A firm that rents packing-line equipment to warehouses needs a pillar-mounted vacuum lifting manipulator. Compressed air carries the weight, and one operator guides cartons and sealed goods by hand between bench and pallets. Goods that cannot be gripped by suction hang from a hook.

The units go from site to site and are used by untrained crews. They get knocked, run dusty and are seldom looked after. Two fitters must be able to put one up and replace worn parts on site. Changing between suction and hook must need no tools. A load must not drop if air or vacuum fails, nor be releasable while it hangs.

The pillar stands on eight M16 studs on a 560 mm circle, which the firm's drilling template sets. The suction cups in its stores have G1/4 male threads. The maker is a steel fabricator with a small machine shop; it has no budget for moulds or dies.

| Need | Target or limit |
|---|---|
| Volume | 120 a year |
| Load | 50 kg on the hook or as airtight goods; cartons 25 kg |
| Suction hold | at least twice the load (EN 13155) |
| Lift | 1,500 mm; suction face from 200 mm or lower to 1,400 mm or higher |
| Speed | up to 500 mm/s with light loads |
| Reach from pillar axis | at least 3.3 m |
| Ceiling | 3.25 m |
| Sag at the tip under 50 kg | 20 mm at most |
| Push to move the arm | 30 N at most |
| Smallest carton | 300 x 300 mm |
| Supply | air at 6 to 7 bar; no electricity |
| Transport | longest piece 3.2 m; whole machine 300 kg |
| Duty | 60 lifts an hour, two shifts, indoors |
| Build cost | 6,000 euros |

**Design reasoning**

**What the arm has to carry**

1. At the tip hang 50 kg of load, about 4 kg of handle and suction frame, and a hoist of about 14 kg: 68 kg, or 667 N. With the links' own weight that gives about 1.5 kN m at a shoulder 2.01 m away, and 0.7 kN m at an elbow 1.0 m away. The rope itself carries 530 N.

**Reaching 3.3 m with a 30 N push**

2. A single 3.3 m jib with a trolley is simpler. But with the load 0.5 m from the pillar, a 30 N push gives only 15 N m to swing the whole jib. I fix a beam to the pillar instead and hang a two-link arm under its end. The shoulder is 1,710 mm out and the links are 1,010 and 1,000 mm, so reach is 3,720 mm and only the links swing.

3. Sag, not strength, sizes the steel. The pillar is 200 x 200 x 6 mm tube. With the elbow 60 degrees bent, its bending alone lowers the tip by 490 N x 3.45 m x 2.7 m / EI x 3.45 m = 2.6 mm. A 160 mm tube of the same wall would give 5.3 mm. The beam is 120 x 120 x 6 and its bending adds 4.2 mm, where a 5 mm wall would add 4.8 mm. The links are 100 x 80 x 4 and 80 x 40 x 3. Stock tube and laser-cut plate also suit the cost aim; cast arms would need patterns.

4. The shoulder turns on two 6210 bearings, 92 mm apart between centres. Each takes 1.5 kN m / 0.092 m = 16 kN, against a static rating of about 23 kN. Two jack screws plumb the hub. Shims then fill the gap, and four M12 bolts clamp it.

5. Hanging the outer link below the inner one would cost about 100 mm of headroom and put the elbow's moment on one overhung shaft. I put it in a fork at the same height. Two tapered roller bearings 32006 X carry it on a 20 mm pin. Rubber buffers stop the fold at 159 degrees each way. The price is a circle of about 360 mm radius under the shoulder that the hook cannot enter.

6. The arm must stay where it is left. In each joint disc springs press an acetal pad on a steel spacer. The shoulder gets 900 N x 0.3 x 30 mm = 8 N m, the elbow 1,600 N x 0.3 x 19 mm = 9 N m, and both are adjustable.

**Lifting 1.5 m under a low ceiling**

7. Even with the arm as high as the 3.25 m ceiling allows, a vertical cylinder with the full stroke would hang to about 1.3 m above the floor. With handle and cups below it, the suction face could never reach 1.4 m. I lay the cylinder flat and multiply its travel with rope.

8. One 80 mm piston with eight falls pulls only 340 N at 6 bar. Two such pistons, pushed apart from a common chamber, pull 2 x 5,027 mm² x 0.1 MPa x 0.9 / 8 = 113 N a bar, or 679 N at 6 bar. Each has two sheaves and moves 187.5 mm. Their sheaves work against each other, so no fixed pulley block is needed.

9. The rope is 3 mm steel coated to 4 mm. It breaks at 5.8 kN, 7.3 times the 792 N pull at 7 bar. The sheaves' 56 mm pitch diameter is almost 19 times the steel, for rope life on two shifts. A flared acetal fairlead takes the side pull as the operator draws the arm round by the rope.

**Holding on, and letting go only on the ground**

10. Four 77.5 mm cups stand on a 176 mm square, 261 mm over their bellows, so they fit a 300 mm carton. They seal on 4 x π/4 x 72.5² = 16,513 mm². At -0.65 bar that holds 1,073 N, 2.19 times 50 kg.

11. An interlock gives lifting pressure only from -0.65 bar. The load regulator is locked at 5.0 bar: 565 N of pull, less 40 N of tool, lifts 53.5 kg at most. Without vacuum the hoist gets 0.6 bar, 68 N, which raises the 40 N tool and less than 3 kg more.

12. A check valve in the cylinder port is the brake. If the supply fails, the cylinder's air feeds the ejector while the load sinks. Two buttons in series release the goods, and only with the cylinder under 0.5 bar, when the rope pulls about 0.5 x 113 N = 57 N, little more than the 40 N tool. A catch grips the rope at 1 m/s if a load tears off.

13. The suction frame plugs in and clicks behind a pull pin. A skirt on the plug blocks the pin until the frame is lifted, so it cannot be pulled under load. The hook folds down only with the frame off, and then selects the load regulator's 5.0 bar without waiting for vacuum. On a full supply of 7 bar it would raise about 77 kg.

14. In the handle a 6 mm steel plate carries the load from rope to coupling. The nylon shells form the grip, house the valves and hold the end of the air hose. A knocked shell is replaced without touching the load path.

**Air lines**

15. There is no electric cable. Air runs along the beam, through a rotary union and the hollow shoulder shaft, so the shoulder turns without end. The hose then threads the links' 48 mm holes to the hoist. One spiral hose holds an 8 mm vacuum tube and five 4 mm pilot tubes. A filter with a clear bowl shows carton dust.

**Making 120 a year**

- Plates are laser-cut and tubes sawn; links are milled. Weldments are powder coated with seats and threads masked.
- Bearing seats in hub and elbow are bored after welding, the second clocked true to the first. Each has a waist, so a bearing enters from each end.
- Hoist barrels are drawn aluminium tube, threaded at both ends, hard anodised, and painted outside. Pistons, lids and collars are turned; the centre block is milled.
- Handle shells and triggers are sintered from nylon powder, because no mould is allowed.
- Bearings, valves, ejector, cups, rope eyes, seals and hoses are bought.

**Putting it up and keeping it running**

1. Anchor the pillar and bolt on the beam.
2. On the bench, lower the hub over the inner link's shaft; add spacer, second bearing, locknut, cap and drag brake.
3. Bolt the hub to the beam, plumb and shim it, and add the union.
4. Slide the outer link into the fork, shim out the play, and pin it.
5. Hang the hoist on its stud and thread the hose.
6. Join the handle to the rope and clamp the spiral hose.
7. For service, one barrel lid comes off and the piston draws out on the rope's slack. The hood lifts to bare the hoist's valves.

**Check against the brief**

- Load, hook: to be tested; 565 N at 5.0 bar against 530 N. That is only 7% over the need and rests on the assumed 0.9, so 50 kg must be lifted at that pressure in a test.
- Load, airtight goods: to be tested at the same 5.0 bar; by calculation 53.5 kg at most. The limit of 25 kg for cartons is missed: it is only a rule of use, since the regulator cannot tell a carton from sealed goods. A second regulator must hold cartons to 2.7 bar until a key is turned: (305 - 40) / 9.81 = 27 kg, to be tried with a 25 kg carton. Where regulator and key go, and their air lines, has to be worked out.
- Suction hold: to be tested; 2.19 by area times vacuum, 2.04 at the most that the hoist lifts. Small cups leave little in hand, so they must be pull-tested to 1,050 N before 50 kg is released on them. That cartons reach -0.65 bar is not shown: the leakage through their board must be measured and set against the ejector's flow, since with less vacuum the interlock withholds the lifting pressure.
- Lift: met; 1,500 mm, cup lips from 65 to 1,565 mm.
- Speed: to be tested. I expect about 500 mm/s light, but only some 200 mm/s with 50 kg on cups or hook, or with a 25 kg carton at 2.7 bar, where the regulators have little pressure to spare.
- Reach: met; 3,720 mm, and still 3,451 mm with the elbow stop.
- Ceiling: met; 2,915 mm to the top of the air elbow.
- Sag: to be tested; a 160 mm pillar and a 5 mm beam wall would give an estimated 23 mm at worst, and the heavier tubes take off 2.7 and 0.6 mm, which leaves 19.7 mm. That is little in hand, so the first unit must be measured under 50 kg.
- Push: missed along a nearly straight arm, where a push has almost no lever on the elbow and needs more than 30 N; the operator must push sideways there. A stop must keep the elbow 60 degrees bent: push (9 + 8 / 2) N m / 0.5 m = 26 N, reach 1,710 + 2,010 x cos 30° = 3,451 mm. The arm then folds to one side only, and how the spiral hose keeps clear of the handle as the hoist turns above it has to be worked out. Elsewhere to be tested; 8 N m / 0.36 m = 22 N to swing the arm at full fold, plus seal friction.
- Smallest carton: met; 261 mm.
- Supply: met; air only, and the regulator has 1 bar in hand at 6 bar.
- Transport: longest piece met, 2,905 mm. Mass is estimated at 255 to 290 kg, to be weighed. That leaves as little as 10 kg for the air tank, the second regulator, the coupling valve, the elbow stop, the pillar's bumpers and the hook's latch.
- Duty: rope and seal life to be tested; at 60 lifts an hour the welds at fork and elbow hub also have to be worked out for fatigue.
- Knocks, dust and neglect: to be tested; the handle must take blows, and filters, rope seal and joints a long run in carton dust without care.
- Floor studs and cup threads: met; eight 20 mm holes on a 560 mm circle take the M16 studs, and the frame has G1/4 female threads.
- Change between suction and hook without tools: met; a pull pin and a folding hook.
- Two fitters: to be tested, and only with a lifting aid, since the pillar with its base plate weighs about 180 kg.
- Volume: no piece needs a mould or die of its own.
- Failure of air or vacuum: missed for light cartons; with other goods to be tested on the first unit. Friction helps to hold a sinking load, so cartons under (1.7 x 113 / 0.9² - 40) / 9.81 = 20 kg leave the cylinder below the ejector's 1.7 bar; it needs a reserve air tank, to be sized.
- No release while a load hangs: missed for the lightest goods and for flat ones; a carton of up to 2 or 3 kg keeps the cylinder under 0.5 bar and could be let go in the air. So could goods less than 65 mm thick at the bottom of the travel, where the pistons rest on their stops and the cylinder can empty. A valve in the coupling must also block release until the handle sinks onto the plug; its spring must yield to the handle's weight, yet together with the frame's weight beat the vacuum's pull. The open hook needs a latch, so that a knocked sling cannot jump off.
- Cost: not shown; pieces and assembly hours must be priced against the 6,000 euros. Stock tube, laser-cut plate, printed shells and bought valves serve it.
- Known weak spot: nothing stops a stretched arm from striking the pillar; the operator must fold it to pass. This stays open: the pillar needs rubber bumpers at the height of outer link and hoist, sized for the blow.

**Goods that can still fall, and limits still missed**

The coupling valve, the reserve air tank, the second regulator for cartons, the elbow stop, the pillar's bumpers and the hook's latch are not in the model that follows yet. All six hold up its release.

design.py (build123d, millimetres) builds the pieces and their assembly, and ends with product, the parts list, where each made piece names the folder of its shop programs. Its other words: bodies: what moves as one, the first standing still; joins: how the copies of a body hold; joints: a tree, each at 0 in the pose drawn; stops: copies that meet at the end of a range; couples: gears, screws, belts and cables; followers: pushed along until they touch; springs: their two ends; cables: drawn only; order: each copy with the way it comes from, and how far; show: about six seconds of the product at work; stands: false if it is held, hung or bolted down; mounted: what a wall, door or bench holds; carries: the load of its use; yearly: how many are made in a year; spec: the ratings, loads, sizes and flows of such a product; drives: what moves each axis; tools: tool points with their payload. Part 1 of 5:

FILE: design.py
"""Pillar-mounted vacuum lifting manipulator, 50 kg: fixed beam, folding arm, air hoist, control handle and four-cup frame."""

from functools import cache
from math import acos, asin, atan2, cos, degrees, hypot, pi, radians, sin, sqrt, tan

from build123d import *


# ---------------------------------------------------------------- standard parts
PITCH = {3: 0.5, 4: 0.7, 5: 0.8, 6: 1, 8: 1.25, 10: 1.5, 12: 1.75, 16: 2}  # ISO metric coarse
FINE, RELIEF = 1.5, 2.4  # pitch of most fine threads, and how far their relief lies under the diameter
G18, G14, G38 = (9.728, 0.907), (13.157, 1.337), (16.662, 1.337)  # ISO 228 air ports: diameter, pitch
CLEAR = {3: 3.4, 4: 4.5, 5: 5.5, 6: 6.6, 8: 9, 12: 13.5, 16: 18}  # ISO 273 clearance holes
HEXAGON = {3: (5.5, 2, 2.4), 8: (13, 5.3, 6.8), 12: (18, 7.5, 10.8), 16: (24, 10, 14.8)}  # across flats, head, nut
WASHER = {8: (8.4, 16, 1.6), 12: (13, 24, 2.5), 16: (17, 30, 3)}  # ISO 7089: bore, outside, thickness
SOCKET_HEAD = {3: (5.5, 2.5), 4: (7, 3), 5: (8.5, 4), 6: (10, 5), 8: (13, 6)}  # ISO 4762: head, key
LEAD_IN = 0.5  # chamfer of bores and shaft ends
TIGHT, TIGHT_IN_PLASTIC, PIN_TIGHT = 0.015, 0.08, 0.02  # interference of bearing rings, and of dowel pins
WELD_PLAY = 0.4  # of a piece that is welded into a hole or slot

# ---------------------------------------------------------------- axes and pose
BEAM_Z, ARM_Z = 2720, 2595
SHOULDER_REACH, INNER_L, OUTER_L = 1710, 1010, 1000
HOIST_DROP, HANDLE_Z = 280, 1300
INNER_HEADING, ELBOW_ANGLE, HOIST_ANGLE, HANDLE_HEADING, FRAME_ANGLE = 172.4, -69.4, -135, 85, -25
STROKE, LIFT_UP = 1500, 550

# ---------------------------------------------------------------- pillar and beam
BASE_D, BASE_T, BASE_VENT_D = 640, 20, 130
ANCHORS, ANCHOR_PCD, ANCHOR_HOLE_D, ANCHOR_TOP = 8, 560, 20, 45
PILLAR_W, PILLAR_WALL, PILLAR_R, PILLAR_TOP, PILLAR_CAP_T = 200, 6, 12, 2900, 5
GUSSET_T, SNIPE = 8, 12
BASE_GUSSET = (174, 430, 45)  # foot, height, nose
BEAM_GUSSET = (108, 145, 10)
FLANGE_W, FLANGE_T, FLANGE_R, FLANGE_PITCH, FLANGE_VENT_D = 370, 15, 8, 310, 90
BEAM_W, BEAM_WALL, BEAM_R = 120, 6, 12
BEAM_ROOT = PILLAR_W / 2 + 2 * FLANGE_T
BEAM_CLIPS, BEAM_CLIP_X, BEAM_CLIP_T = (470, 1120), 16, 2  # hold the hose on top of the beam
REGULATOR_Z, REGULATOR_PITCH, REGULATOR_OUT, REGULATOR_DROP = 2830, 70, 50, 45  # behind the pillar head

# ---------------------------------------------------------------- shoulder
HUB_Z, HUB_H, HUB_BACK = 2656, 117, 98
HUB_PLATE_W, HUB_PLATE_H, HUB_PLATE_T, HUB_PLATE_R = 196, 126, 12, 12
HUB_BOLT_PITCH, JACK_PITCH = (160, 80), 130
HUB_SHIM, HUB_SHIM_T = (190, 40, 9), 1  # length, height, corner
HUB_PLATE_Z = HUB_PLATE_T + HUB_SHIM_T  # from the beam's end
BEAM_L = SHOULDER_REACH - HUB_BACK - HUB_PLATE_Z - HUB_PLATE_T - BEAM_ROOT
DISC_D, DISC_T, DISC_BACK, DISC_TONGUE, DISC_CORNER_R = 210, 10, 24, 116, 14
PARK_R, PARK_HOLE_D, PARK_ANGLES, CHAIN_SCREW_AT, CHAIN_EYE_D, CHAIN_EYE_T = 88, 11, (0, 180, 270), (-18, -95), 10, 3
DRUM_D, DRUM_SPIGOT_D, WELD_CHAMFER = 108, 100, 3
DRUM_WAIST_D, DRUM_INSET = 83, 3  # between the bearings; under the lower one
WEB_T, WEB_X = 6, 34
SHOULDER_BEARING = (50, 90, 20)  # 6210-2RS
DRUM_SEAT_D = SHOULDER_BEARING[1] - TIGHT  # the load turns with the arm: the outer rings sit tight, the inner ones slide on
SHAFT_BODY_D, SHAFT_COLLAR_D, SHAFT_SHOULDER_D, SHAFT_NOSE_D = 64, 80, 58, 30
SHAFT_SEAT, SHAFT_JOURNAL_D = HUB_Z + DRUM_INSET - ARM_Z, SHOULDER_BEARING[0] - 0.02  # g6
SHAFT_FILLET_R, SHOULDER_BEARING_CORNER = 1, 1.1  # the journal's root, and the corner of the 6210's bore that clears it
SHAFT_SPACER_L, SHAFT_SPACER_D = 72, 60
SHAFT_NUT_Z = SHAFT_SEAT + 2 * SHOULDER_BEARING[2] + SHAFT_SPACER_L
DRUM_WAIST = (DRUM_INSET + SHOULDER_BEARING[2], DRUM_INSET + SHOULDER_BEARING[2] + SHAFT_SPACER_L)
SHAFT_THREAD_L, SHAFT_TOP, PORT_DEPTH, SHAFT_PORT_Z, SHAFT_PORT_FLAT, SHAFT_PORT_FACE_D = 15, 200, 14, 20, 30, 22
KEYWAY_W, KEYWAY_DEPTH, TAB_WASHER_T, LOCKNUT = 6, 3, 1.25, (70, 11)  # MB10 washer, KM10 nut
CAP_D, CAP_FLANGE_T, CAP_CROWN_D, CAP_H, CAP_ROOM_D, CAP_PCD, CAP_SCREWS = 136, 5, 92, 22, 82, 122, 3
BRAKE_ANGLE, BRAKE_Z, BRAKE_BOSS_D, BRAKE_SEAT, BRAKE_BOSS_L = -47, 56, 36, 50, 40
BRAKE_PAD_D, BRAKE_PAD_L, BRAKE_GLAND_THREAD, BRAKE_GLAND_AF, BRAKE_GLAND_HEAD, BRAKE_GLAND_L = 20.5, 24, 24, 36, 9, 12
BRAKE_SPRING = dict(bore=10.2, outer=20, free=18.6, fitted=16.3)  # twelve disc springs in a row: 900 N, 8 N m of drag
BRAKE_DISC_T = 3

# ---------------------------------------------------------------- links and elbow
INNER_H, INNER_W, INNER_WALL, INNER_R, INNER_REAR, INNER_END = 100, 80, 4, 8, -47, 800
LINK_HOLE_D = 48
INNER_HOLES = [70 + 85 * k for k in range(9)]
TIE_HOLE_D, INNER_TIE_HOLE, OUTER_TIE_HOLE = 5, (778, -29), (344, 0)
END_CAP_T, END_CAP_HOLE_D = 3, 28
FORK_T, FORK_GAP = 12, 84
FORK_LAP, FORK_TAIL_L, FORK_TAIL_W, FORK_TAIL_R = 30, 110, 24, 10  # each plate lies on the tube's side walls, and tapers into its top or floor
FORK_WEB_T, FORK_WEB_END, FORK_WEB_HOLE_X = 8, 907, 840
FORK_H = FORK_GAP + 2 * FORK_T
BULKHEAD_T, BULKHEAD_INSET, BULKHEAD_WINDOW = 10, 6, (44, 56)
BUFFER_X, BUFFER_D, BUFFER_L, BUFFER_SEAT_D, BUFFER_SEAT_T, BUFFER_SLEEVE_D = INNER_HOLES[7], 36, 56, 52, 6, 24
BUFFER_STUD_L = 110  # through the link, with a buffer on each end
OUTER_H, OUTER_W, OUTER_WALL, OUTER_R, OUTER_END = 80, 40, 3, 6, 1038
OUTER_HOLES = [136 + 83 * k for k in range(9)]
OUTER_ROOT_HOLE = (70, 40)  # place, diameter
TAPER_START, TAPER_ANGLE, TIP_COVER_T, TIP_COVER_W = 830, 13, 3, 38
ELBOW_HUB_D, ELBOW_WAIST_D, ELBOW_INSET = 70, 48, 3
ELBOW_BEARING, ELBOW_CUP_W = (30, 55, 17), 13  # 32006 X, back to back: 10 kN on each at 50 kg, against a static rating of 44 kN
ELBOW_SEAT_D = ELBOW_BEARING[1] - TIGHT
OUTER_START = round(sqrt((ELBOW_HUB_D / 2) ** 2 - (OUTER_W / 2 - OUTER_WALL) ** 2), 1)
ELBOW_PIN_D, ELBOW_PIN_HEAD, ELBOW_PIN_FLATS, ELBOW_PIN_THREAD_L, ELBOW_PIN_RELIEF_D = 20, (35, 6), 27, 24, 13
ELBOW_SHIELD_D, ELBOW_BUSH_L, ELBOW_SPACER_D = 54, 25, 38
ELBOW_SHIM_D, ELBOW_SHIM_T = 28, 0.5  # DIN 988: the hub slides into the fork with play, then shims picked to suit fill it at each bush
ELBOW_BUSH_FLANGE = FORK_GAP / 2 - ELBOW_SHIM_T - OUTER_H / 2 + ELBOW_INSET
ELBOW_SPACER_L = FORK_GAP - 2 * (ELBOW_SHIM_T + ELBOW_BUSH_FLANGE + ELBOW_BEARING[2])

DRAG_BOSS_D, DRAG_SEAT, DRAG_BOSS_L, DRAG_THREAD, DRAG_THREAD_L, DRAG_SCREW_L = 25, 32, 28, (16, FINE), 15, 20
DRAG_HOLE_D, DRAG_PAD_L, DRAG_DISC_T = DRAG_THREAD[0] - FINE, 16, 2
DRAG_SPRING = dict(bore=7.2, outer=14, free=13.3, fitted=11.7)  # seven pairs of disc springs: 1,600 N, 9 N m of drag
TIP_BLOCK, TIP_POCKET_L, TIP_POCKET_DEPTH, TIP_POCKET_R = (76, 45, 30), 62, 26, 5.5
HANGER_W, HANGER_T, HANGER_GAP, HANGER_TOP_Z, HANGER_PITCH, HANGER_END, HANGER_HOLE_D = 48, 5, 12, -57, 56, 12.8, 8.5
HANGER_PLAY = 1  # in the tip block's pocket: room for the plates' tolerance and powder coat
STUD_HEAD_D, STUD_HEAD_L, STUD_THREAD_L, STUD_ENGAGED = 24, 30, 36, 18

# ---------------------------------------------------------------- hoist
FALLS, ROPE_D, ROPE_Y = 4, 4, -15
PISTON_TRAVEL = STROKE / (2 * FALLS)
BORE, BARREL_D, BARREL_L, BARREL_THREAD_L, BARREL_SEAT = 80, 90, 354, 20, 2
BLOCK_L, BLOCK_W, BLOCK_TOP, BLOCK_CHAMFER, WINDOW = 120, 110, 62, 28, (50, 68, 9)
BARREL_START = BLOCK_L / 2 - BARREL_SEAT
BARREL_MOUTH = (83, 5)  # leads the piston seal in from the outer end
BARREL_RING, BARREL_GROOVE = (83, 1.5), (81.6, 86, 1.15)  # O-ring; its groove: inside, outside, depth
COLLAR_D, COLLAR_T, COLLAR_PCD, COLLAR_SCREWS, LID_T = 110, 16, 100, 6, 14
CUSHION_T, CUSHION_BORE = 5, 69
PISTON_D, PISTON_SKIRT_D, PISTON_SKIRT_L = 79.4, 68, 72
PISTON_L = BARREL_L - 2 * CUSHION_T - PISTON_TRAVEL
PISTON_PIN_Z, PISTON_SLOT, PISTON_SLOT_W, PISTON_SLOT_R = 94, (58, 129), 22.2, 5.5
KEEPER_D, KEEPER_L, KEEPER_R, KEEPER_ANGLE, KEEPER_END, PULLER_DEPTH = 6, 40, 36, 55, 22, 12
BAND_D, BAND_W, BAND_GROOVES = 75, 10, (6, 144)
SEAL_D, SEAL_W, SEAL_GROOVE = 68, 8, 133
SHEAVE_D, SHEAVE_PITCH_D, SHEAVE_W, SHEAVE_LIP_D = 64, 56, 9.6, 23
SHEAVE_GROOVE_R, SHEAVE_FLARE = 2.2, 45  # 1.5 rope diameters deep
SHEAVE_BEARING, SHIM_T = (10, 26, 8), 2  # 6000
SHEAVE_SPACING = SHEAVE_BEARING[2] + SHIM_T
PISTON_SLOT_Y = SHEAVE_SPACING / 2  # off centre, so that no fall runs more than 2.2 degrees askew
AXLE_X = SHEAVE_PITCH_D / 2
PLUG_THREAD, PLUG_AF, PLUG_HEAD, PLUG_THREAD_L, BONDED_T = 16, 22, 8, 18, 1.5  # of the axles and the rope gland
AXLE_SHOULDER_D, CLIP_GROOVE = 14, (8, 1.05)  # DIN 6799 8
AXLE_SHOULDER = BLOCK_W / 2 + BONDED_T + ROPE_Y - SHEAVE_BEARING[2] / 2
GLAND_L, GLAND_NOSE, ROPE_SEAL, ROPE_GUIDE_D = 12, (14, 17), (10, 4), 4.5
CATCH_X, CATCH_W, CATCH_H, CATCH_FOOT_X, CATCH_FOOT_T, CATCH_SCREWS = (-12, 40), 26, 58, (14, 57), 11, [(50, -7), (50, 7)]  # from the rope
FAIRLEAD_D, FAIRLEAD_L, FAIRLEAD_THREAD_L, FAIRLEAD_BORE, FAIRLEAD_R = 26, 16, 10, 5.5, 30
DEPTH = {4: 11, 5: 12, 6: 12}  # of blind threads
PORT_X, MANIFOLD_X, MANIFOLD_PITCH = 38, -41, 44
CLAMP_AT, CLAMP_PITCH, CLAMP_H, CLAMP_W = (-30, 13), 46, 23, 26  # DIN 3015 clamp for a 30 hose
VENT_AT, VENT_TUBE_D, TIE_X, TIE_ANGLE = (10, -16), 8, 200, -52
BOX_L, BOX_W, BOX_Z, BOX_H, BOX_T, BOX_BEND_R, BOX_CORNER_GAP = 406, 212, 26, 78, 2, 2, 0.3
FLOOR_L, FLOOR_EDGE, FLOOR_NOTCH, FLOOR_FLANGE_H, FLOOR_TAB_L, FLOOR_TAB_H = 400, 39, (164, 62), 40, 112, 28
TAB_PITCH, TAB_SCREW_Z, BOX_SCREW_PITCH, BOX_SCREW_Z, CLINCH_HOLE_D = 88, 45, 280, 57, 5.4
KEY_HOLE_D = 9  # in the floors' flanges: the key reaches the tabs' screws through them
HOOD_OPENING_X, HOOD_OPENING_W = (-56, 29), 58  # the hood lifts 105 over hanger and hose, which bares all valves
HOOD_SIDE_HOLES, HOOD_END_HOLES = [(-34, 80), (-22, 80)], [(-81, 54), (-95, 62)]  # spare, for fittings: x, z in the near side and y, z in the near end
FILTER_AT, FILTER_D, FILTER_PITCH = (110, -74), 38, 54
GROMMET_AT, GROMMET_D = (-26, -76), 20
EJECTOR_AT, LIFT_VALVE_AT, INTERLOCK_AT, IDLE_REGULATOR_AT, VALVE_PITCH = (-140, -78), (-145, 77), (172, 76), (172, -76), 36
LOAD_REGULATOR_AT, SELECTOR_AT, SHUTTLE_AT, SET_DOWN_AT = (14, -77), (88, 80), (-167, -50), (-115, -50)

# ---------------------------------------------------------------- handle (x forward, z = 0 under the head)
SPIRAL_D, SPIRAL_R, SPIRAL_CENTRE = 30, 99, (19, -23)
SPIRAL_FIRST_ANGLE, SPIRAL_HALF_TURNS = -50, (122, 197, 266, 388, 519, 643, 845)  # height at each half turn
SPIRAL_RUN_OUT = [(105, -65, 885), (100, -26, 922)]
SPINE_T, EYE_Z, EYE_R, EYE_HOLE_D = 6, 127, 13, 11
LINK_WIRE_D, LINK_R, LINK_L, LINK_GAP, LINK_GAP_Z, GATE_L = 7, 12.5, 53, 9, -4, 16
TERMINAL_Z = EYE_Z + LINK_L + 2 * LINK_R - 2.8
TERMINAL_L = 70
GRIP_TOP_X, GRIP_SLANT, GRIP_END = -20, 23, -99
SHELL_WALL, SHELL_BOSS_D = 2.5, 9
HEAD_ROWS = [(2, -41, 24, 24, 20), (12, -48, 42, 35, 22), (34, -55, 55, 42, 22), (68, -60, 58, 43, 22), (98, -62, 55, 41, 22), (111, -55, 47, 33, 20)]  # z, rear, front, half width, corner
GRIP_ROWS = [(GRIP_END, 23, 20), (-90, 22, 19), (-80, 19, 16.5), (-68, 18, 15.5), (-50, 18.5, 16), (-30, 18.5, 16), (-10, 18, 15.5), (8, 21, 18)]  # z, half length, half width
SHELL_SCREWS = [(-49, 66, 29, False), (-44, 46, 29, False), (6, 62, 29, True), (-48, -50, 11, True)]  # x, z, seat, through the spine
HOSE_SOCKET_AT, HOSE_SOCKET_D, HOSE_SOCKET_SPAN, HOSE_END_Y = (-38, 90), 38, (-50, 38), -30
HOSE_BEAD_D, HOSE_BEAD_L = 32, 5  # snaps in behind the socket and takes the pull
BUTTON_AT, BUTTON_PAD_D, BUTTON_PAD_Y, BUTTON_TRAVEL = (-20, 24), 32, (33, 40), 3
TRIGGER_AT, TRIGGER_W, TRIGGER_Y, TRIGGER_PULL, TRIGGER_STOP_R, TRIGGER_ARM, TRIGGER_PIN_D = (6, 16), 12, 3.4, 12, 15, 24, 5
PILOT_VALVE_AT, PILOT_VALVE, PILOT_VALVE_SCREWS = (34, 42), (28, 16, 28), [(-8, 8), (8, -8)]
FOOT_BLOCK_X, FOOT_BLOCK_W, FOOT_BLOCK_Z, FOOT_SLOT_DEPTH = (-26, 50), 44, (-127, -81), 18
FOOT_SCREWS_X, SOCKET_SCREW_Y = (-15, 36), 17
FOOT_SCREW_Z = FOOT_BLOCK_Z[1] - FOOT_SLOT_DEPTH / 2
VACUUM_PORT_AT, VACUUM_PORT_D, VACUUM_PORT_L, VACUUM_WAY_D = (7.5, -109), 12, 12, 6
PLUG_D, PLUG_TOP, PLUG_FLOAT, PLUG_RING, PLUG_RING_SEAT = 20, -113, 2, (19.5, 2), (23.2, 5.6)  # the ring's seat: diameter, depth
PLUG_ROOM_L, PLUG_RELIEF = PLUG_TOP + PLUG_FLOAT - FOOT_BLOCK_Z[0], (13, 8, 22)  # the relief joins it to the vacuum way: length, width, depth
PLUG_NECK_D, PLUG_NECK_L, PLUG_HEAD_D, PLUG_HEAD_L, PLUG_SKIRT, PLUG_NOSE_ANGLE = 11, 10.5, 17, 16, 1.2, 30
SOCKET_D, SOCKET_RIM, SOCKET_H, SOCKET_PILOT = 62, 4, 31, (26, 3)
PULL_PIN_Z, PULL_PIN_END, KNOB = -144, 92, (36, 28)  # places along the pin count from the plug's axis
PULL_PIN_D, PULL_PIN_HEAD, PULL_PIN_ROD_D, PULL_PIN_THREAD_L, PULL_PIN_TRAVEL = 10, (5.8, 21), 6, 12, 4.5
PULL_PIN_LIP, PULL_PIN_LIP_R, PULL_PIN_STEP, PULL_PIN_STEP_END, PULL_PIN_KEY_AT, PULL_PIN_KEY = 3, 8.3, 1.5, 13, 15.5, (3, 24)
PULL_PIN_SEAT, PULL_PIN_FACE_D, PULL_PIN_THREAD, PULL_PIN_ENGAGED = 25, 19, (14, 1), 6
PULL_PIN_AF, PULL_PIN_HEX_L, PULL_PIN_SLEEVE_D, PULL_PIN_ROOM_END = 15, 15, 11.5, 38
PULL_PIN_SPRING = dict(wire=0.8, outer=9.4, active_coils=7, free_length=28, fitted_length=PULL_PIN_ROOM_END - PULL_PIN_HEAD[1])  # 10 N, and 14 N pulled
HOOK_AT, HOOK_D, HOOK_HALF_W, HOOK_L, HOOK_BEND_R, HOOK_TIP_L, HOOK_FOLD = (-64, -124), 14, 54, 149, 22, 30, 65
HOOK_ARM_R, HOOK_ARM_T, HOOK_STOP_D, HOOK_WASHER_T, HOOK_WAVE_GAP = 17, 8, 8, 2, 1
HOOK_VALVE_AT, HOOK_VALVE, HOOK_VALVE_SCREWS, HOOK_VALVE_PORTS = (-9.5, 23.5), (12, 8, 20), (5, 16), 2.5  # across and up the grip, from the hook's pivot
HOOK_PLUNGER_D, HOOK_PLUNGER_OUT, HOOK_PLUNGER_TRAVEL = 3, 4.1, 2.5

# ---------------------------------------------------------------- ball swivel and cup frame (z = 0 at the ball's centre)
BALL_Z, BALL_D, NECK_D, NECK_TOP, STEM_BORE, TILT = -184, 30, 14, 24, 8, 15
THRUST_BEARING = (35, 52, 12)  # 51107
SEAT_TOP, SEAT_FLANGE, SEAT_SPIGOT = 18, (50, 7), (38, 7)
HOUSING_D, HOUSING_Z, HOUSING_PCD, HOUSING_SCREWS = 67, (-12, 16), 59.5, 4
HEAD_RECESS = (8, 4.5)  # for M4
GREASE_ANGLE, GREASE_Z, BLANK_AT, BLANK_DEPTH = 170, 6, -60, 8  # a screw shuts the grease hole in its side, another a spare thread on top
SWIVEL_BASE_D, SWIVEL_BASE_T, SWIVEL_PILOT, SWIVEL_FLOOR, SWIVEL_NIPPLE_L = 90, 9, 4, -14.4, 13
SEAM_RELIEF, FRAME_WELD_CHAMFER = (21, 28, 1), 0.8  # room for the weld of the frame boss: inside, outside, depth
FRAME_TOP = HOUSING_Z[0] - SWIVEL_BASE_T
FRAME_W, FRAME_H, FRAME_WALL, FRAME_R, CUP_PITCH = 30, 20, 2, 3, 176
BAR_L = CUP_PITCH + FRAME_W - 2 * FRAME_WALL
FRAME_BOSS_D, FRAME_WAY_D, FRAME_PORT_D, FRAME_SLOT_H, CUP_BOSS_D, CUP_BOSS_L = 23, 8, 10, 5, 20, 9
CUP_D, CUP_H = 77.5, 51


# ---------------------------------------------------------------- sketches and features that many pieces use
def half_section(*corners):
    """Half the section of a round piece: corners (diameter, z), or (diameter, z, chamfer)."""
    points, outline = [Vector(c[0] / 2, c[1]) for c in corners], []
    for k, corner in enumerate(corners):
        if len(corner) > 2:
            outline += [points[k] + (points[n % len(points)] - points[k]).normalized() * corner[2] for n in (k - 1, k + 1)]
        else:
            outline.append(points[k])
    with BuildSketch(Plane.XZ) as section:
        Polygon(*outline, align=None)
    return section.sketch


def ring_section(bore, outside, z0, z1, edge=0):
    broken = (edge,) if edge else ()
    inner = broken if bore else ()
    return half_section((bore, z0, *inner), (outside, z0, *broken), (outside, z1, *broken), (bore, z1, *inner))


def hexagon(across_flats, z=0):
    with BuildSketch(Plane.XY.offset(z)) as section:
        RegularPolygon(across_flats / 2, 6, major_radius=False)
    return section.sketch


def box_section(plane, w, h, wall, r):
    with BuildSketch(plane) as section:
        RectangleRounded(w, h, r)
        RectangleRounded(w - 2 * wall, h - 2 * wall, r - wall, mode=Mode.SUBTRACT)
    return section.sketch


def rod(at, way, d, length, mode=Mode.ADD):
    with Locations(Plane(at, z_dir=way)):
        Cylinder(d / 2, length, align=(Align.CENTER, Align.CENTER, Align.MIN), mode=mode)


def hole(at, way, d, depth):
    rod(at, way, d, depth, Mode.SUBTRACT)


def size_of(thread):
    """A thread is given by its diameter if it is metric coarse, else as (diameter, pitch)."""
    return thread if isinstance(thread, tuple) else (thread, PITCH[thread])


def core(thread):
    d, pitch = size_of(thread)
    return round(d - pitch, 1)


def tapped(at, way, thread, depth, drilled=None):
    """A blind thread, drilled three pitches deeper unless told otherwise."""
    d, pitch = size_of(thread)
    hole(at, way, d, depth)
    hole(at, way, core(thread), drilled or depth + 3 * pitch)


def brick(x, y, z, mode=Mode.ADD):
    with Locations((min(x), min(y), min(z))):
        Box(*(abs(b - a) for a, b in (x, y, z)), align=Align.MIN, mode=mode)


def polar(r, angle):
    return r * cos(radians(angle)), r * sin(radians(angle))


def bolt_circle(pcd, count, first=0):
    return [polar(pcd / 2, first + 360 * k / count) for k in range(count)]


def pair(at, pitch):
    return [(at[0] + side * pitch / 2, at[1]) for side in SIDES]


def corners_of(w, h):
    return [(x * w / 2, y * h / 2) for x in (-1, 1) for y in (-1, 1)]


def corner_reach(w, r):
    """From the axis of a square tube to its rounded corner."""
    return (w / 2 - r) * sqrt(2) + r


def grip_x(z):
    return GRIP_TOP_X + z * tan(radians(GRIP_SLANT))


UP, DOWN, RIGHT, LEFT, BACK, FRONT = (0, 0, 1), (0, 0, -1), (1, 0, 0), (-1, 0, 0), (0, 1, 0), (0, -1, 0)
SIDES = (-1, 1)
ANCHOR_HOLES = bolt_circle(ANCHOR_PCD, ANCHORS, 180 / ANCHORS)
CAP_HOLES = bolt_circle(CAP_PCD, CAP_SCREWS, 90)
COLLAR_HOLES = bolt_circle(COLLAR_PCD, COLLAR_SCREWS, 90)
HOUSING_HOLES = bolt_circle(HOUSING_PCD, HOUSING_SCREWS, 45)
BLANK_HOLE = polar(HOUSING_PCD / 2, BLANK_AT)


# ================================================================ pillar and beam
def make_base_plate():
    with BuildPart() as plate:
        with BuildSketch():
            Circle(BASE_D / 2)
            Circle(BASE_VENT_D / 2, mode=Mode.SUBTRACT)
            with Locations(*ANCHOR_HOLES):
                Circle(ANCHOR_HOLE_D / 2, mode=Mode.SUBTRACT)
        extrude(amount=BASE_T)
    return plate.part


def gusset(foot, height, nose):
    with BuildPart() as plate:
        with BuildSketch():
            Polygon((SNIPE, 0), (foot, 0), (foot, nose), (GUSSET_T, height), (0, height), (0, SNIPE), align=None)
        extrude(amount=GUSSET_T)
    return plate.part


def make_base_gusset():
    return gusset(*BASE_GUSSET)


def make_beam_gusset():
    return gusset(*BEAM_GUSSET)


def make_pillar():
    with BuildPart() as tube:
        extrude(box_section(Plane.XY, PILLAR_W, PILLAR_W, PILLAR_WALL, PILLAR_R), PILLAR_TOP - BASE_T)
        for side in SIDES:
            hole((side * REGULATOR_PITCH / 2, PILLAR_W / 2, REGULATOR_Z - BASE_T), FRONT, 6, PILLAR_WALL)  # M6 for the regulator
    return tube.part


def make_pillar_cap():
    with BuildPart() as plate:
        with BuildSketch():
            RectangleRounded(PILLAR_W - PILLAR_WALL, PILLAR_W - PILLAR_WALL, PILLAR_R - PILLAR_WALL / 2)
        extrude(amount=PILLAR_CAP_T)
    return plate.part


def make_flange():
    """One is welded to the pillar, one to the beam."""
    with BuildPart() as plate:
        with BuildSketch():
            RectangleRounded(FLANGE_W, FLANGE_W, FLANGE_R)
            Circle(FLANGE_VENT_D / 2, mode=Mode.SUBTRACT)  # lightens it and vents the beam in welding
            with GridLocations(FLANGE_PITCH, FLANGE_PITCH, 2, 2):
                Circle(CLEAR[16] / 2, mode=Mode.SUBTRACT)
        extrude(amount=FLANGE_T)
    return plate.part


def make_beam():
    with BuildPart() as tube:
        extrude(box_section(Plane.XY, BEAM_W, BEAM_W, BEAM_WALL, BEAM_R), BEAM_L)
        for z in BEAM_CLIPS:
            hole((BEAM_CLIP_X, BEAM_W / 2, z), FRONT, 5, BEAM_WALL)  # M5
    return tube.part


def hub_plate_outline():
    with BuildSketch() as outline:
        RectangleRounded(HUB_PLATE_W, HUB_PLATE_H, HUB_PLATE_R)
        with GridLocations(*HUB_BOLT_PITCH, 2, 2):
            Circle(CLEAR[12] / 2, mode=Mode.SUBTRACT)
    return outline.sketch


def make_beam_end_plate():
    with BuildPart() as plate:
        extrude(hub_plate_outline(), HUB_PLATE_T)
    return plate.part


# ================================================================ shoulder
def make_hub_plate():
    """The two M12 jack screws tilt it until the axis is plumb; then shims fill the gap, the jacks are backed off and the four bolts drawn tight."""
    with BuildPart() as plate:
        extrude(hub_plate_outline(), HUB_PLATE_T)
        for side in SIDES:
            hole((side * JACK_PITCH / 2, 0, 0), UP, 12, HUB_PLATE_T)
    return plate.part


def make_hub_shim():
    """One slides over each row of bolts. The faces are bare: at 40 kN a bolt they grip with 2,850 N m, against the arm's 1,550."""
    with BuildPart() as shim:
        with BuildSketch():
            RectangleRounded(*HUB_SHIM)
            with Locations((0, -HUB_SHIM[1] / 2)), GridLocations(HUB_BOLT_PITCH[0], 0, 2, 1):
                SlotCenterToCenter(HUB_SHIM[1], CLEAR[12], rotation=90, mode=Mode.SUBTRACT)
        extrude(amount=HUB_SHIM_T)
    return shim.part


def disc_outline():
    with BuildSketch() as outline:
        Circle(DISC_D / 2)
        with Locations((0, DISC_BACK)):
            Rectangle(DISC_D, DISC_D, align=(Align.CENTER, Align.MIN), mode=Mode.SUBTRACT)
        fillet(outline.vertices().group_by(Axis.Y)[-1], DISC_CORNER_R)
        Rectangle(DISC_TONGUE, HUB_BACK, align=(Align.CENTER, Align.MIN))
        Circle((DRUM_SPIGOT_D + WELD_PLAY) / 2, mode=Mode.SUBTRACT)
        with Locations(*[polar(PARK_R, angle) for angle in PARK_ANGLES]):
            Circle(PARK_HOLE_D / 2, mode=Mode.SUBTRACT)
    return outline.sketch


def make_lower_disc():
    with BuildPart() as disc:
        extrude(disc_outline(), DISC_T)
    return disc.part


def make_upper_disc():
    with BuildPart() as disc:
        extrude(disc_outline(), DISC_T)
        for x, y in CAP_HOLES:
            hole((x, y, 0), UP, 5, DISC_T)  # M5
        hole((*CHAIN_SCREW_AT, 0), UP, 4, DISC_T)
    return disc.part


WEB_START = sqrt((DRUM_D / 2) ** 2 - WEB_X**2)


def make_hub_web():
    with BuildPart() as web:
        with BuildSketch():
            Rectangle(HUB_BACK - WEB_START, HUB_H - 2 * DISC_T, align=Align.MIN)
        extrude(amount=WEB_T)
    return web.part


def make_hub_drum():
    """A bearing goes in from each end, up to the waist. The welds at both ends lie in its chamfers, and are dressed flush."""
    seat, top, (low, high) = DRUM_SEAT_D, HUB_H, DRUM_WAIST
    with BuildPart() as drum:
        revolve(half_section((seat, 0, 1), (DRUM_SPIGOT_D, 0, WELD_CHAMFER), (DRUM_SPIGOT_D, DISC_T), (DRUM_D, DISC_T), (DRUM_D, top - DISC_T), (DRUM_SPIGOT_D, top - DISC_T),
                             (DRUM_SPIGOT_D, top, WELD_CHAMFER), (seat, top, 1), (seat, high), (DRUM_WAIST_D, high), (DRUM_WAIST_D, low), (seat, low)), Axis.Z)
        hole((BRAKE_SEAT, 0, BRAKE_Z), RIGHT, BRAKE_BOSS_D + WELD_PLAY, DRUM_D)
        hole((0, 0, BRAKE_Z), RIGHT, BRAKE_PAD_D, DRUM_D)
    return drum.part


BRAKE_THREAD_L = BRAKE_GLAND_L + 2


def make_brake_boss():
    with BuildPart() as boss:
        revolve(ring_section(BRAKE_PAD_D, BRAKE_BOSS_D, 0, BRAKE_BOSS_L, LEAD_IN), Axis.Z)
        tapped((0, 0, BRAKE_BOSS_L), DOWN, (BRAKE_GLAND_THREAD, FINE), BRAKE_THREAD_L)
    return boss.part


def hexagon_plug(across_flats, head, thread, length):
    """The head stands on z = 0; the thread hangs under it, with a relief."""
    relief = thread - RELIEF
    with BuildPart() as plug:
        extrude(hexagon(across_flats), head)
        revolve(half_section((0, 0), (across_flats + 6, 0), (across_flats + 6, head, 3), (0, head)), Axis.Z, mode=Mode.INTERSECT)
        revolve(half_section((0, -length), (thread, -length, 1), (thread, -2 * FINE), (relief, -2 * FINE), (relief, 0), (0, 0)), Axis.Z)
    return plug.part


def make_brake_gland():
    with BuildPart() as gland:
        add(hexagon_plug(BRAKE_GLAND_AF, BRAKE_GLAND_HEAD, BRAKE_GLAND_THREAD, BRAKE_GLAND_L))
        hole((0, 0, BRAKE_GLAND_HEAD), DOWN, 8, BRAKE_GLAND_HEAD + BRAKE_GLAND_L)  # M8 adjuster
    return gland.part


def plain_ring(bore, outside, length, edge=LEAD_IN):
    with BuildPart() as ring:
        revolve(ring_section(bore, outside, 0, length, edge), Axis.Z)
    return ring.part


def saddle_pad(d, length, spacer_d):
    """Its face is hollowed to the spacer that it bears on, whose axis lies along x; z = 0 is the bottom of the hollow."""
    horns = spacer_d / 2 - sqrt(spacer_d**2 - d**2) / 2
    with BuildPart() as pad:
        revolve(half_section((0, -horns - 0.2), (d, -horns - 0.2), (d, length, 0.3), (0, length)), Axis.Z)
        hole((-d, 0, -spacer_d / 2), RIGHT, spacer_d, 2 * d)
    return pad.part


def make_brake_pad():
    return saddle_pad(BRAKE_PAD_D - 0.3, BRAKE_PAD_L, SHAFT_SPACER_D)


def make_brake_disc():
    return plain_ring(0, BRAKE_PAD_D - 0.5, BRAKE_DISC_T, 0)


def make_shoulder_shaft():
    """Hollow: the air runs down it from the G3/8 rotary union to the G1/4 port inside the link."""
    d, foot, collar, thread_top = SHAFT_JOURNAL_D, -INNER_H / 2 - 1, SHAFT_SEAT - 2, SHAFT_NUT_Z + SHAFT_THREAD_L
    with BuildPart() as shaft:
        revolve(half_section((0, foot), (SHAFT_BODY_D, foot, 1), (SHAFT_BODY_D, INNER_H / 2), (SHAFT_COLLAR_D, INNER_H / 2), (SHAFT_COLLAR_D, collar, 1), (SHAFT_SHOULDER_D, collar),
                             (SHAFT_SHOULDER_D, SHAFT_SEAT), (d, SHAFT_SEAT), (d, thread_top, 1), (SHAFT_NOSE_D, thread_top), (SHAFT_NOSE_D, SHAFT_TOP, 1), (0, SHAFT_TOP)), Axis.Z)
        fillet(shaft.edges().filter_by_position(Axis.Z, SHAFT_SEAT, SHAFT_SEAT).filter_by(GeomType.CIRCLE).sort_by(SortBy.RADIUS)[0], SHAFT_FILLET_R)
        tapped((0, 0, SHAFT_TOP), DOWN, G38, PORT_DEPTH, SHAFT_TOP - SHAFT_PORT_Z)
        hole((-SHAFT_PORT_FLAT, 0, SHAFT_PORT_Z), LEFT, SHAFT_PORT_FACE_D, SHAFT_BODY_D)
        tapped((-SHAFT_PORT_FLAT, 0, SHAFT_PORT_Z), RIGHT, G14, PORT_DEPTH, SHAFT_PORT_FLAT)
        with Locations(Plane((0, 0, SHAFT_PORT_Z), z_dir=DOWN)):
            Cone(core(G38) / 2, 0, core(G38) / 2 * tan(radians(20)), align=(Align.CENTER, Align.CENTER, Align.MIN), mode=Mode.SUBTRACT)
        with BuildSketch(Plane.YZ.offset(KEYWAY_DEPTH - d / 2)):
            with Locations((0, thread_top)):
                SlotCenterToCenter(2 * SHAFT_THREAD_L, KEYWAY_W, rotation=90)
        extrude(amount=-2 * KEYWAY_DEPTH, mode=Mode.SUBTRACT)
    return shaft.part


def make_shoulder_spacer():
    return plain_ring(SHOULDER_BEARING[0] + 0.1, SHAFT_SPACER_D, SHAFT_SPACER_L)


CAP_SPIGOT = HUB_Z + HUB_H - ARM_Z - SHAFT_NUT_Z - 0.2


def make_hub_cap():
    spigot, opening = SHOULDER_BEARING[1] - 0.2, SHAFT_NOSE_D + 1
    with BuildPart() as cap:
        revolve(half_section((CAP_ROOM_D, -CAP_SPIGOT), (spigot, -CAP_SPIGOT, 0.3), (spigot, 0), (CAP_D, 0), (CAP_D, CAP_FLANGE_T, 1), (CAP_CROWN_D, CAP_FLANGE_T), (CAP_CROWN_D, CAP_H, 2),
                             (opening, CAP_H), (opening, CAP_H - 4), (CAP_ROOM_D, CAP_H - 4)), Axis.Z)
        for x, y in CAP_HOLES:
            hole((x, y, 0), UP, CLEAR[5], CAP_FLANGE_T)
    return cap.part


# ================================================================ links and elbow
def fork_tail(play=0):
    """The corners of a fork plate's root, along the inner link; with play, of the cut that takes it."""
    side, nose, lap, end = (INNER_W + play) / 2, (FORK_TAIL_W + play) / 2, INNER_END - FORK_LAP, INNER_END - FORK_TAIL_L - play / 2
    return [(lap, side), (end, nose), (end, -nose), (lap, -side)]


def fork_outline(play=0):
    with BuildSketch() as outline:
        Polygon((INNER_L, (INNER_W + play) / 2), *fork_tail(play), (INNER_L, -(INNER_W + play) / 2), align=None)
        fillet(outline.vertices().group_by(Axis.X)[0], FORK_TAIL_R)
        with Locations((INNER_L, 0)):
            Circle((INNER_W + play) / 2)
    return outline.sketch


def make_inner_link():
    with BuildPart() as link:
        extrude(box_section(Plane.YZ.offset(INNER_REAR), INNER_W, INNER_H, INNER_WALL, INNER_R), INNER_END - INNER_REAR)
        with BuildSketch(Plane.XZ):
            with Locations(*[(x, 0) for x in INNER_HOLES]):
                Circle(LINK_HOLE_D / 2)
            with Locations(INNER_TIE_HOLE):
                Circle(TIE_HOLE_D / 2)
        extrude(amount=INNER_W, both=True, mode=Mode.SUBTRACT)
        Cylinder((SHAFT_BODY_D + WELD_PLAY) / 2, 2 * INNER_H, mode=Mode.SUBTRACT)
        for z in (-FORK_H / 2, FORK_GAP / 2):
            extrude(Plane.XY.offset(z) * fork_outline(WELD_PLAY), FORK_T, dir=UP, mode=Mode.SUBTRACT)
        hole((PARK_R, 0, INNER_H / 2), DOWN, PARK_HOLE_D, INNER_WALL)  # takes the parking pin from the lower disc
    return link.part


def make_link_bulkhead():
    """With the elbow bent, the fork twists the link by 700 N m: this ring keeps the tube's open end square, and spaces the fork plates."""
    with BuildPart() as ring:
        with BuildSketch():
            Rectangle(INNER_W - 2 * INNER_WALL - WELD_PLAY, FORK_GAP)
            SlotOverall(*BULKHEAD_WINDOW[::-1], rotation=90, mode=Mode.SUBTRACT)
        extrude(amount=BULKHEAD_T)
    return ring.part


def make_link_end_cap():
    with BuildPart() as cap:
        with BuildSketch():
            RectangleRounded(INNER_W - 2, INNER_H - 2, INNER_R - 1)
            with Locations((0, SHAFT_PORT_Z)):
                Circle(END_CAP_HOLE_D / 2, mode=Mode.SUBTRACT)
        extrude(amount=END_CAP_T)
    return cap.part


def make_fork_plate():
    """It keeps its full width over the tube's end: 75 MPa there at 50 kg. The ends of its welds are ground to a radius."""
    with BuildPart() as plate:
        extrude(fork_outline(), FORK_T, dir=UP)
        hole((INNER_L, 0, 0), UP, ELBOW_PIN_D, FORK_T)
    return plate.part


def make_fork_web():
    """It stands between the plates, on the link's middle plane."""
    with BuildPart() as web:
        with BuildSketch():
            with Locations((FORK_WEB_END, 0)):
                Rectangle(FORK_WEB_END - INNER_END + BULKHEAD_INSET, FORK_GAP, align=(Align.MAX, Align.CENTER))
            with Locations((FORK_WEB_HOLE_X, 0)):
                Circle(LINK_HOLE_D / 2, mode=Mode.SUBTRACT)
        extrude(amount=FORK_WEB_T)
    return web.part


def make_buffer_seat():
    """Two plug a pair of the link's holes, and meet in its middle."""
    spigot = LINK_HOLE_D - 0.3
    with BuildPart() as seat:
        revolve(half_section((CLEAR[8], -INNER_W / 2), (BUFFER_SLEEVE_D, -INNER_W / 2, LEAD_IN), (BUFFER_SLEEVE_D, -INNER_WALL), (spigot, -INNER_WALL, LEAD_IN), (spigot, 0), (BUFFER_SEAT_D, 0),
                             (BUFFER_SEAT_D, BUFFER_SEAT_T, 1.5), (CLEAR[8], BUFFER_SEAT_T)), Axis.Z)
    return seat.part


def make_elbow_hub():
    """A bearing goes in from each end, up to the waist."""
    seat, top, waist = ELBOW_SEAT_D, OUTER_H / 2, ELBOW_SPACER_L / 2
    with BuildPart() as hub:
        revolve(half_section((seat, -top, 1), (ELBOW_HUB_D, -top, LEAD_IN), (ELBOW_HUB_D, top, LEAD_IN), (seat, top, 1), (seat, waist), (ELBOW_WAIST_D, waist), (ELBOW_WAIST_D, -waist), (seat, -waist)), Axis.Z)
        hole((-DRAG_SEAT, 0, 0), LEFT, DRAG_BOSS_D + WELD_PLAY, ELBOW_HUB_D)
        hole((0, 0, 0), LEFT, DRAG_HOLE_D, ELBOW_HUB_D)
    return hub.part


def make_drag_boss():
    with BuildPart() as boss:
        revolve(half_section((DRAG_HOLE_D, 0), (DRAG_BOSS_D, 0, LEAD_IN), (DRAG_BOSS_D, DRAG_BOSS_L, LEAD_IN), (DRAG_HOLE_D, DRAG_BOSS_L)), Axis.Z)
        hole((0, 0, DRAG_BOSS_L), DOWN, DRAG_THREAD[0], DRAG_THREAD_L)  # M16 x 1.5 adjuster
    return boss.part


def make_drag_pad():
    return saddle_pad(DRAG_HOLE_D - 0.3, DRAG_PAD_L, ELBOW_SPACER_D)


def make_drag_disc():
    return plain_ring(0, DRAG_HOLE_D - 0.3, DRAG_DISC_T, 0)


def make_elbow_bush():
    """Two carry the inner rings and pilot the spacer while the hub slides into the fork; their flanges keep the grease in the hub."""
    bore, seat = ELBOW_PIN_D, ELBOW_BEARING[0] + TIGHT
    with BuildPart() as bush:
        revolve(half_section((bore, -ELBOW_BUSH_L, LEAD_IN), (seat, -ELBOW_BUSH_L, LEAD_IN), (seat, 0), (ELBOW_SHIELD_D, 0), (ELBOW_SHIELD_D, ELBOW_BUSH_FLANGE, 1), (bore, ELBOW_BUSH_FLANGE, LEAD_IN)), Axis.Z)
    return bush.part


def make_elbow_spacer():
    """Its length is matched to the hub's waist, and sets the bearings free of play."""
    bore = ELBOW_BEARING[0] + 0.1
    with BuildPart() as spacer:
        revolve(half_section((bore, 0, LEAD_IN), (ELBOW_SPACER_D, 0, 1), (ELBOW_SPACER_D, ELBOW_SPACER_L, 1), (bore, ELBOW_SPACER_L, LEAD_IN)), Axis.Z)
    return spacer.part


ELBOW_PIN_RELIEF = (1 - FORK_H, 1 - FORK_H - 2 * PITCH[16])


def make_elbow_pin():
    d, (head_d, head_h), (shoulder, relief) = ELBOW_PIN_D - 0.04, ELBOW_PIN_HEAD, ELBOW_PIN_RELIEF
    tip = shoulder - ELBOW_PIN_THREAD_L
    with BuildPart() as pin:
        revolve(half_section((0, tip), (16, tip, 1.2), (16, relief), (ELBOW_PIN_RELIEF_D, relief), (ELBOW_PIN_RELIEF_D, shoulder), (d, shoulder, 1), (d, 0), (head_d, 0), (head_d, head_h, 1), (0, head_h)), Axis.Z)
        for side in SIDES:
            brick((-head_d, head_d), (side * ELBOW_PIN_FLATS / 2, side * head_d), (0, head_h), Mode.SUBTRACT)
    return pin.part


TAPER_DROP = (OUTER_END - TAPER_START) * tan(radians(TAPER_ANGLE))


def make_outer_link():
    top = OUTER_H / 2
    with BuildPart() as link:
        extrude(box_section(Plane.YZ.offset(OUTER_START), OUTER_W, OUTER_H, OUTER_WALL, OUTER_R), OUTER_END - OUTER_START)
        with BuildSketch(Plane.XZ):
            with Locations(*[(x, 0) for x in OUTER_HOLES]):
                Circle(LINK_HOLE_D / 2)
            with Locations((OUTER_ROOT_HOLE[0], 0)):
                Circle(OUTER_ROOT_HOLE[1] / 2)
            with Locations(OUTER_TIE_HOLE):
                Circle(TIE_HOLE_D / 2)
            Polygon((TAPER_START, top), (OUTER_END, top - TAPER_DROP), (OUTER_END, top), align=None)
        extrude(amount=OUTER_W, both=True, mode=Mode.SUBTRACT)
        Cylinder(ELBOW_HUB_D / 2, 2 * OUTER_H, mode=Mode.SUBTRACT)
    return link.part

TIP_COVER_L = (OUTER_END - TAPER_START) / cos(radians(TAPER_ANGLE)) - TIP_COVER_T / tan(radians(TAPER_ANGLE))


def make_tip_cover():
    with BuildPart() as plate:
        with BuildSketch():
            Rectangle(TIP_COVER_L, TIP_COVER_W, align=(Align.MAX, Align.CENTER))
        extrude(amount=TIP_COVER_T)
    return plate.part


def make_tip_cap():
    with BuildPart() as plate:
        with BuildSketch():
            RectangleRounded(TIP_COVER_W, OUTER_H - TAPER_DROP - 2, OUTER_WALL)
        extrude(amount=TIP_COVER_T)
    return plate.part


TIP_POCKET_W = HANGER_GAP + 2 * HANGER_T + HANGER_PLAY
TIP_BOLT_Z = HANGER_TOP_Z + OUTER_H / 2


def make_tip_block():
    length, width, height = TIP_BLOCK
    with BuildPart() as block:
        Box(length, width, height, align=(Align.CENTER, Align.CENTER, Align.MAX))
        with BuildSketch(Plane.XY.offset(-height)):
            RectangleRounded(TIP_POCKET_L, TIP_POCKET_W, TIP_POCKET_R)
        extrude(amount=TIP_POCKET_DEPTH, mode=Mode.SUBTRACT)
        hole((0, -width / 2, TIP_BOLT_Z), BACK, HANGER_HOLE_D, width)
    return block.part


def make_hanger_plate():
    with BuildPart() as plate:
        with BuildSketch():
            RectangleRounded(HANGER_W, HANGER_PITCH + 2 * HANGER_END, 5)
            with GridLocations(0, HANGER_PITCH, 1, 2):
                Circle(HANGER_HOLE_D / 2, mode=Mode.SUBTRACT)
        extrude(amount=HANGER_T)
    return plate.part


def make_hanger_spacer():
    return plain_ring(HANGER_HOLE_D, 18, HANGER_GAP)


STUD_L = HOIST_DROP + HANGER_TOP_Z - HANGER_PITCH - BLOCK_TOP + STUD_ENGAGED


def make_hoist_stud():
    """An eye rod: the hoist is turned on its M16 thread, and locked by a nut."""
    half = STUD_HEAD_L / 2
    with BuildPart() as stud:
        revolve(half_section((0, -STUD_L), (16, -STUD_L, 1.2), (16, -half - 8), (STUD_HEAD_D, -half - 4), (STUD_HEAD_D, half, 2), (0, half)), Axis.Z)
        for side in SIDES:
            brick((-STUD_HEAD_D, STUD_HEAD_D), (side * HANGER_GAP / 2, side * STUD_HEAD_D), (-half, half), Mode.SUBTRACT)
        hole((0, -STUD_HEAD_D, 0), BACK, HANGER_HOLE_D, 2 * STUD_HEAD_D)
    return stud.part


# ================================================================ hoist
BARREL_SEAT_D, STUD_DEPTH, GLAND_DEPTH, ROPE_HOLE_D = BARREL_D + 0.2, STUD_ENGAGED + 1, GLAND_L - BONDED_T + 1, ROPE_D + 2
UNDERSIDE_HOLES = pair(CLAMP_AT, CLAMP_PITCH) + [(x, ROPE_Y + y) for x, y in CATCH_SCREWS]


def make_centre_block():
    """The pressure chamber between the two barrels; it carries the exit sheave, the rope's dead end and the valve box."""
    half, end = BLOCK_W / 2, BLOCK_L / 2
    with BuildPart() as block:
        with BuildSketch(Plane.YZ) as section:
            with Locations((0, -half)):
                Rectangle(BLOCK_W, half + BLOCK_TOP, align=(Align.CENTER, Align.MIN))
            chamfer(section.vertices().group_by(Axis.Y)[0], BLOCK_CHAMFER)
            RectangleRounded(*WINDOW, mode=Mode.SUBTRACT)
        extrude(amount=end, both=True)
        for side in SIDES:
            inward = (-side, 0, 0)
            hole((side * end, 0, 0), inward, BARREL_SEAT_D, BARREL_SEAT)
            with BuildSketch(Plane((side * BARREL_START, 0, 0), z_dir=inward)):
                Circle(BARREL_GROOVE[1] / 2)
                Circle(BARREL_GROOVE[0] / 2, mode=Mode.SUBTRACT)
            extrude(amount=BARREL_GROOVE[2], mode=Mode.SUBTRACT)
            for y, z in COLLAR_HOLES:
                tapped((side * end, y, z), inward, 4, DEPTH[4])
            hole((-side * AXLE_X, side * half, 0), (0, -side, 0), PLUG_THREAD, half)
            for x in SIDES:
                tapped((x * TAB_PITCH / 2, side * half, TAB_SCREW_Z), (0, -side, 0), 5, DEPTH[5])
            tapped((MANIFOLD_X, side * MANIFOLD_PITCH / 2, BLOCK_TOP), DOWN, 4, DEPTH[4])
        for x, y in UNDERSIDE_HOLES:
            tapped((x, y, -half), UP, 5, DEPTH[5])
        tapped((0, 0, BLOCK_TOP), DOWN, 16, STUD_DEPTH)
        tapped((VENT_AT[0], half, VENT_AT[1]), FRONT, 5, DEPTH[5])
        tapped((PORT_X, 0, BLOCK_TOP), DOWN, G14, PORT_DEPTH, BLOCK_TOP)  # G1/4 cylinder port
        tapped((0, ROPE_Y, -half), UP, (PLUG_THREAD, FINE), GLAND_DEPTH)
        hole((0, ROPE_Y, -half), UP, ROPE_HOLE_D, half)
    return block.part


def make_barrel():
    """Precision drawn tube, M90 x 1.5 at both ends. It is screwed through its collar until it bottoms in the block, which sets the O-ring's squeeze."""
    mouth, lead = BARREL_MOUTH
    with BuildPart() as barrel:
        revolve(half_section((BORE, 0, 0.8), (BARREL_D, 0, 1), (BARREL_D, BARREL_L, 1), (mouth, BARREL_L), (BORE, BARREL_L - lead)), Axis.Z)
    return barrel.part


def collar(hole_d):
    with BuildPart() as ring:
        revolve(ring_section(BARREL_D, COLLAR_D, 0, COLLAR_T, LEAD_IN), Axis.Z)
        for x, y in COLLAR_HOLES:
            hole((x, y, 0), UP, hole_d, COLLAR_T)
    return ring.part


def make_barrel_collar():
    return collar(CLEAR[4])


def make_lid_collar():
    return collar(4)  # M4


def make_barrel_lid():
    seat = BARREL_SEAT_D
    with BuildPart() as lid:
        revolve(half_section((0, BARREL_SEAT), (seat, BARREL_SEAT), (seat, 0, LEAD_IN), (COLLAR_D, 0, LEAD_IN), (COLLAR_D, LID_T, 1), (0, LID_T)), Axis.Z)
        hole((0, 0, 0), UP, G18[0], LID_T)  # G1/8 vent
        for x, y in COLLAR_HOLES:
            hole((x, y, 0), UP, CLEAR[4], LID_T)
    return lid.part


def make_cushion():
    return plain_ring(CUSHION_BORE, BORE - 0.6, CUSHION_T, 0)


KEEPERS = [(x, PISTON_PIN_Z + z) for z, x in (polar(KEEPER_R, side * KEEPER_ANGLE) for side in SIDES)]


def make_piston():
    """A trunk piston: the rope runs through the open skirt to two sheaves in the slot. Two pins, 1 from their rims, keep a slack rope in its grooves."""
    with BuildPart() as piston:
        revolve(half_section((PISTON_SKIRT_D, 0, LEAD_IN), (PISTON_D, 0, LEAD_IN), (PISTON_D, PISTON_L, LEAD_IN), (0, PISTON_L), (0, PISTON_SKIRT_L), (PISTON_SKIRT_D, PISTON_SKIRT_L)), Axis.Z)
        for z in BAND_GROOVES:
            revolve(ring_section(BAND_D, BORE, z, z + BAND_W), Axis.Z, mode=Mode.SUBTRACT)
        revolve(ring_section(SEAL_D, BORE, SEAL_GROOVE, SEAL_GROOVE + SEAL_W), Axis.Z, mode=Mode.SUBTRACT)
        with BuildSketch(Plane.YZ):
            with Locations((PISTON_SLOT_Y, sum(PISTON_SLOT) / 2)):
                RectangleRounded(PISTON_SLOT_W, PISTON_SLOT[1] - PISTON_SLOT[0], PISTON_SLOT_R)
        extrude(amount=BORE, both=True, mode=Mode.SUBTRACT)
        hole((0, -BORE / 2, PISTON_PIN_Z), BACK, SHEAVE_BEARING[0] - PIN_TIGHT, BORE)
        for x, z in KEEPERS:
            hole((x, -BORE / 2, z), BACK, KEEPER_D - PIN_TIGHT, BORE)
        tapped((0, 0, PISTON_L), DOWN, 8, PULLER_DEPTH)  # draws it out, to look at the rope
    return piston.part


SHEAVE_GROOVE_CENTRE = SHEAVE_PITCH_D / 2 - ROPE_D / 2 + SHEAVE_GROOVE_R


def make_sheave():
    """z = 0 is the middle of groove and bearing; the lip is on top."""
    seat, face, half = SHEAVE_BEARING[1] - TIGHT_IN_PLASTIC, SHEAVE_BEARING[2] / 2, SHEAVE_W / 2
    with BuildPart() as sheave:
        revolve(half_section((seat, -half, LEAD_IN), (SHEAVE_D, -half), (SHEAVE_D, half), (SHEAVE_LIP_D, half), (SHEAVE_LIP_D, face), (seat, face)), Axis.Z)
        apex = SHEAVE_GROOVE_CENTRE - SHEAVE_GROOVE_R / sin(radians(SHEAVE_FLARE / 2))
        with BuildSketch(Plane.XZ) as groove:
            with Locations((apex, 0)):
                Polygon((0, 0), *[polar(SHEAVE_D / 4, side * SHEAVE_FLARE / 2) for side in SIDES], align=None)
            fillet(groove.vertices().sort_by(Axis.X)[0], SHEAVE_GROOVE_R)
        revolve(axis=Axis.Z, mode=Mode.SUBTRACT)
    return sheave.part


AXLE_GROOVE = -AXLE_SHOULDER - SHEAVE_BEARING[2]


def make_axle():
    """One carries the exit sheave, the other the rope's dead end."""
    journal, (root, width), tip = SHEAVE_BEARING[0], CLIP_GROOVE, AXLE_GROOVE - 3
    with BuildPart() as axle:
        add(hexagon_plug(PLUG_AF, PLUG_HEAD, PLUG_THREAD, PLUG_THREAD_L))
        revolve(half_section((0, tip), (journal, tip, LEAD_IN), (journal, AXLE_GROOVE - width), (root, AXLE_GROOVE - width), (root, AXLE_GROOVE), (journal, AXLE_GROOVE), (journal, -AXLE_SHOULDER),
                             (AXLE_SHOULDER_D, -AXLE_SHOULDER), (AXLE_SHOULDER_D, -PLUG_THREAD_L), (0, -PLUG_THREAD_L)), Axis.Z)
    return axle.part


def make_rope_gland():
    """Its nose ends 0.5 from the floor of the block's hole, which shuts the seal in."""
    nose, tip = GLAND_NOSE[0], -GLAND_NOSE[1]
    with BuildPart() as gland:
        add(hexagon_plug(PLUG_AF, PLUG_HEAD, PLUG_THREAD, GLAND_L))
        revolve(half_section((0, tip), (nose, tip, LEAD_IN), (nose, -GLAND_L), (0, -GLAND_L)), Axis.Z)
        hole((0, 0, tip), UP, *ROPE_SEAL)
        hole((0, 0, tip), UP, ROPE_GUIDE_D, PLUG_HEAD - tip)
    return gland.part
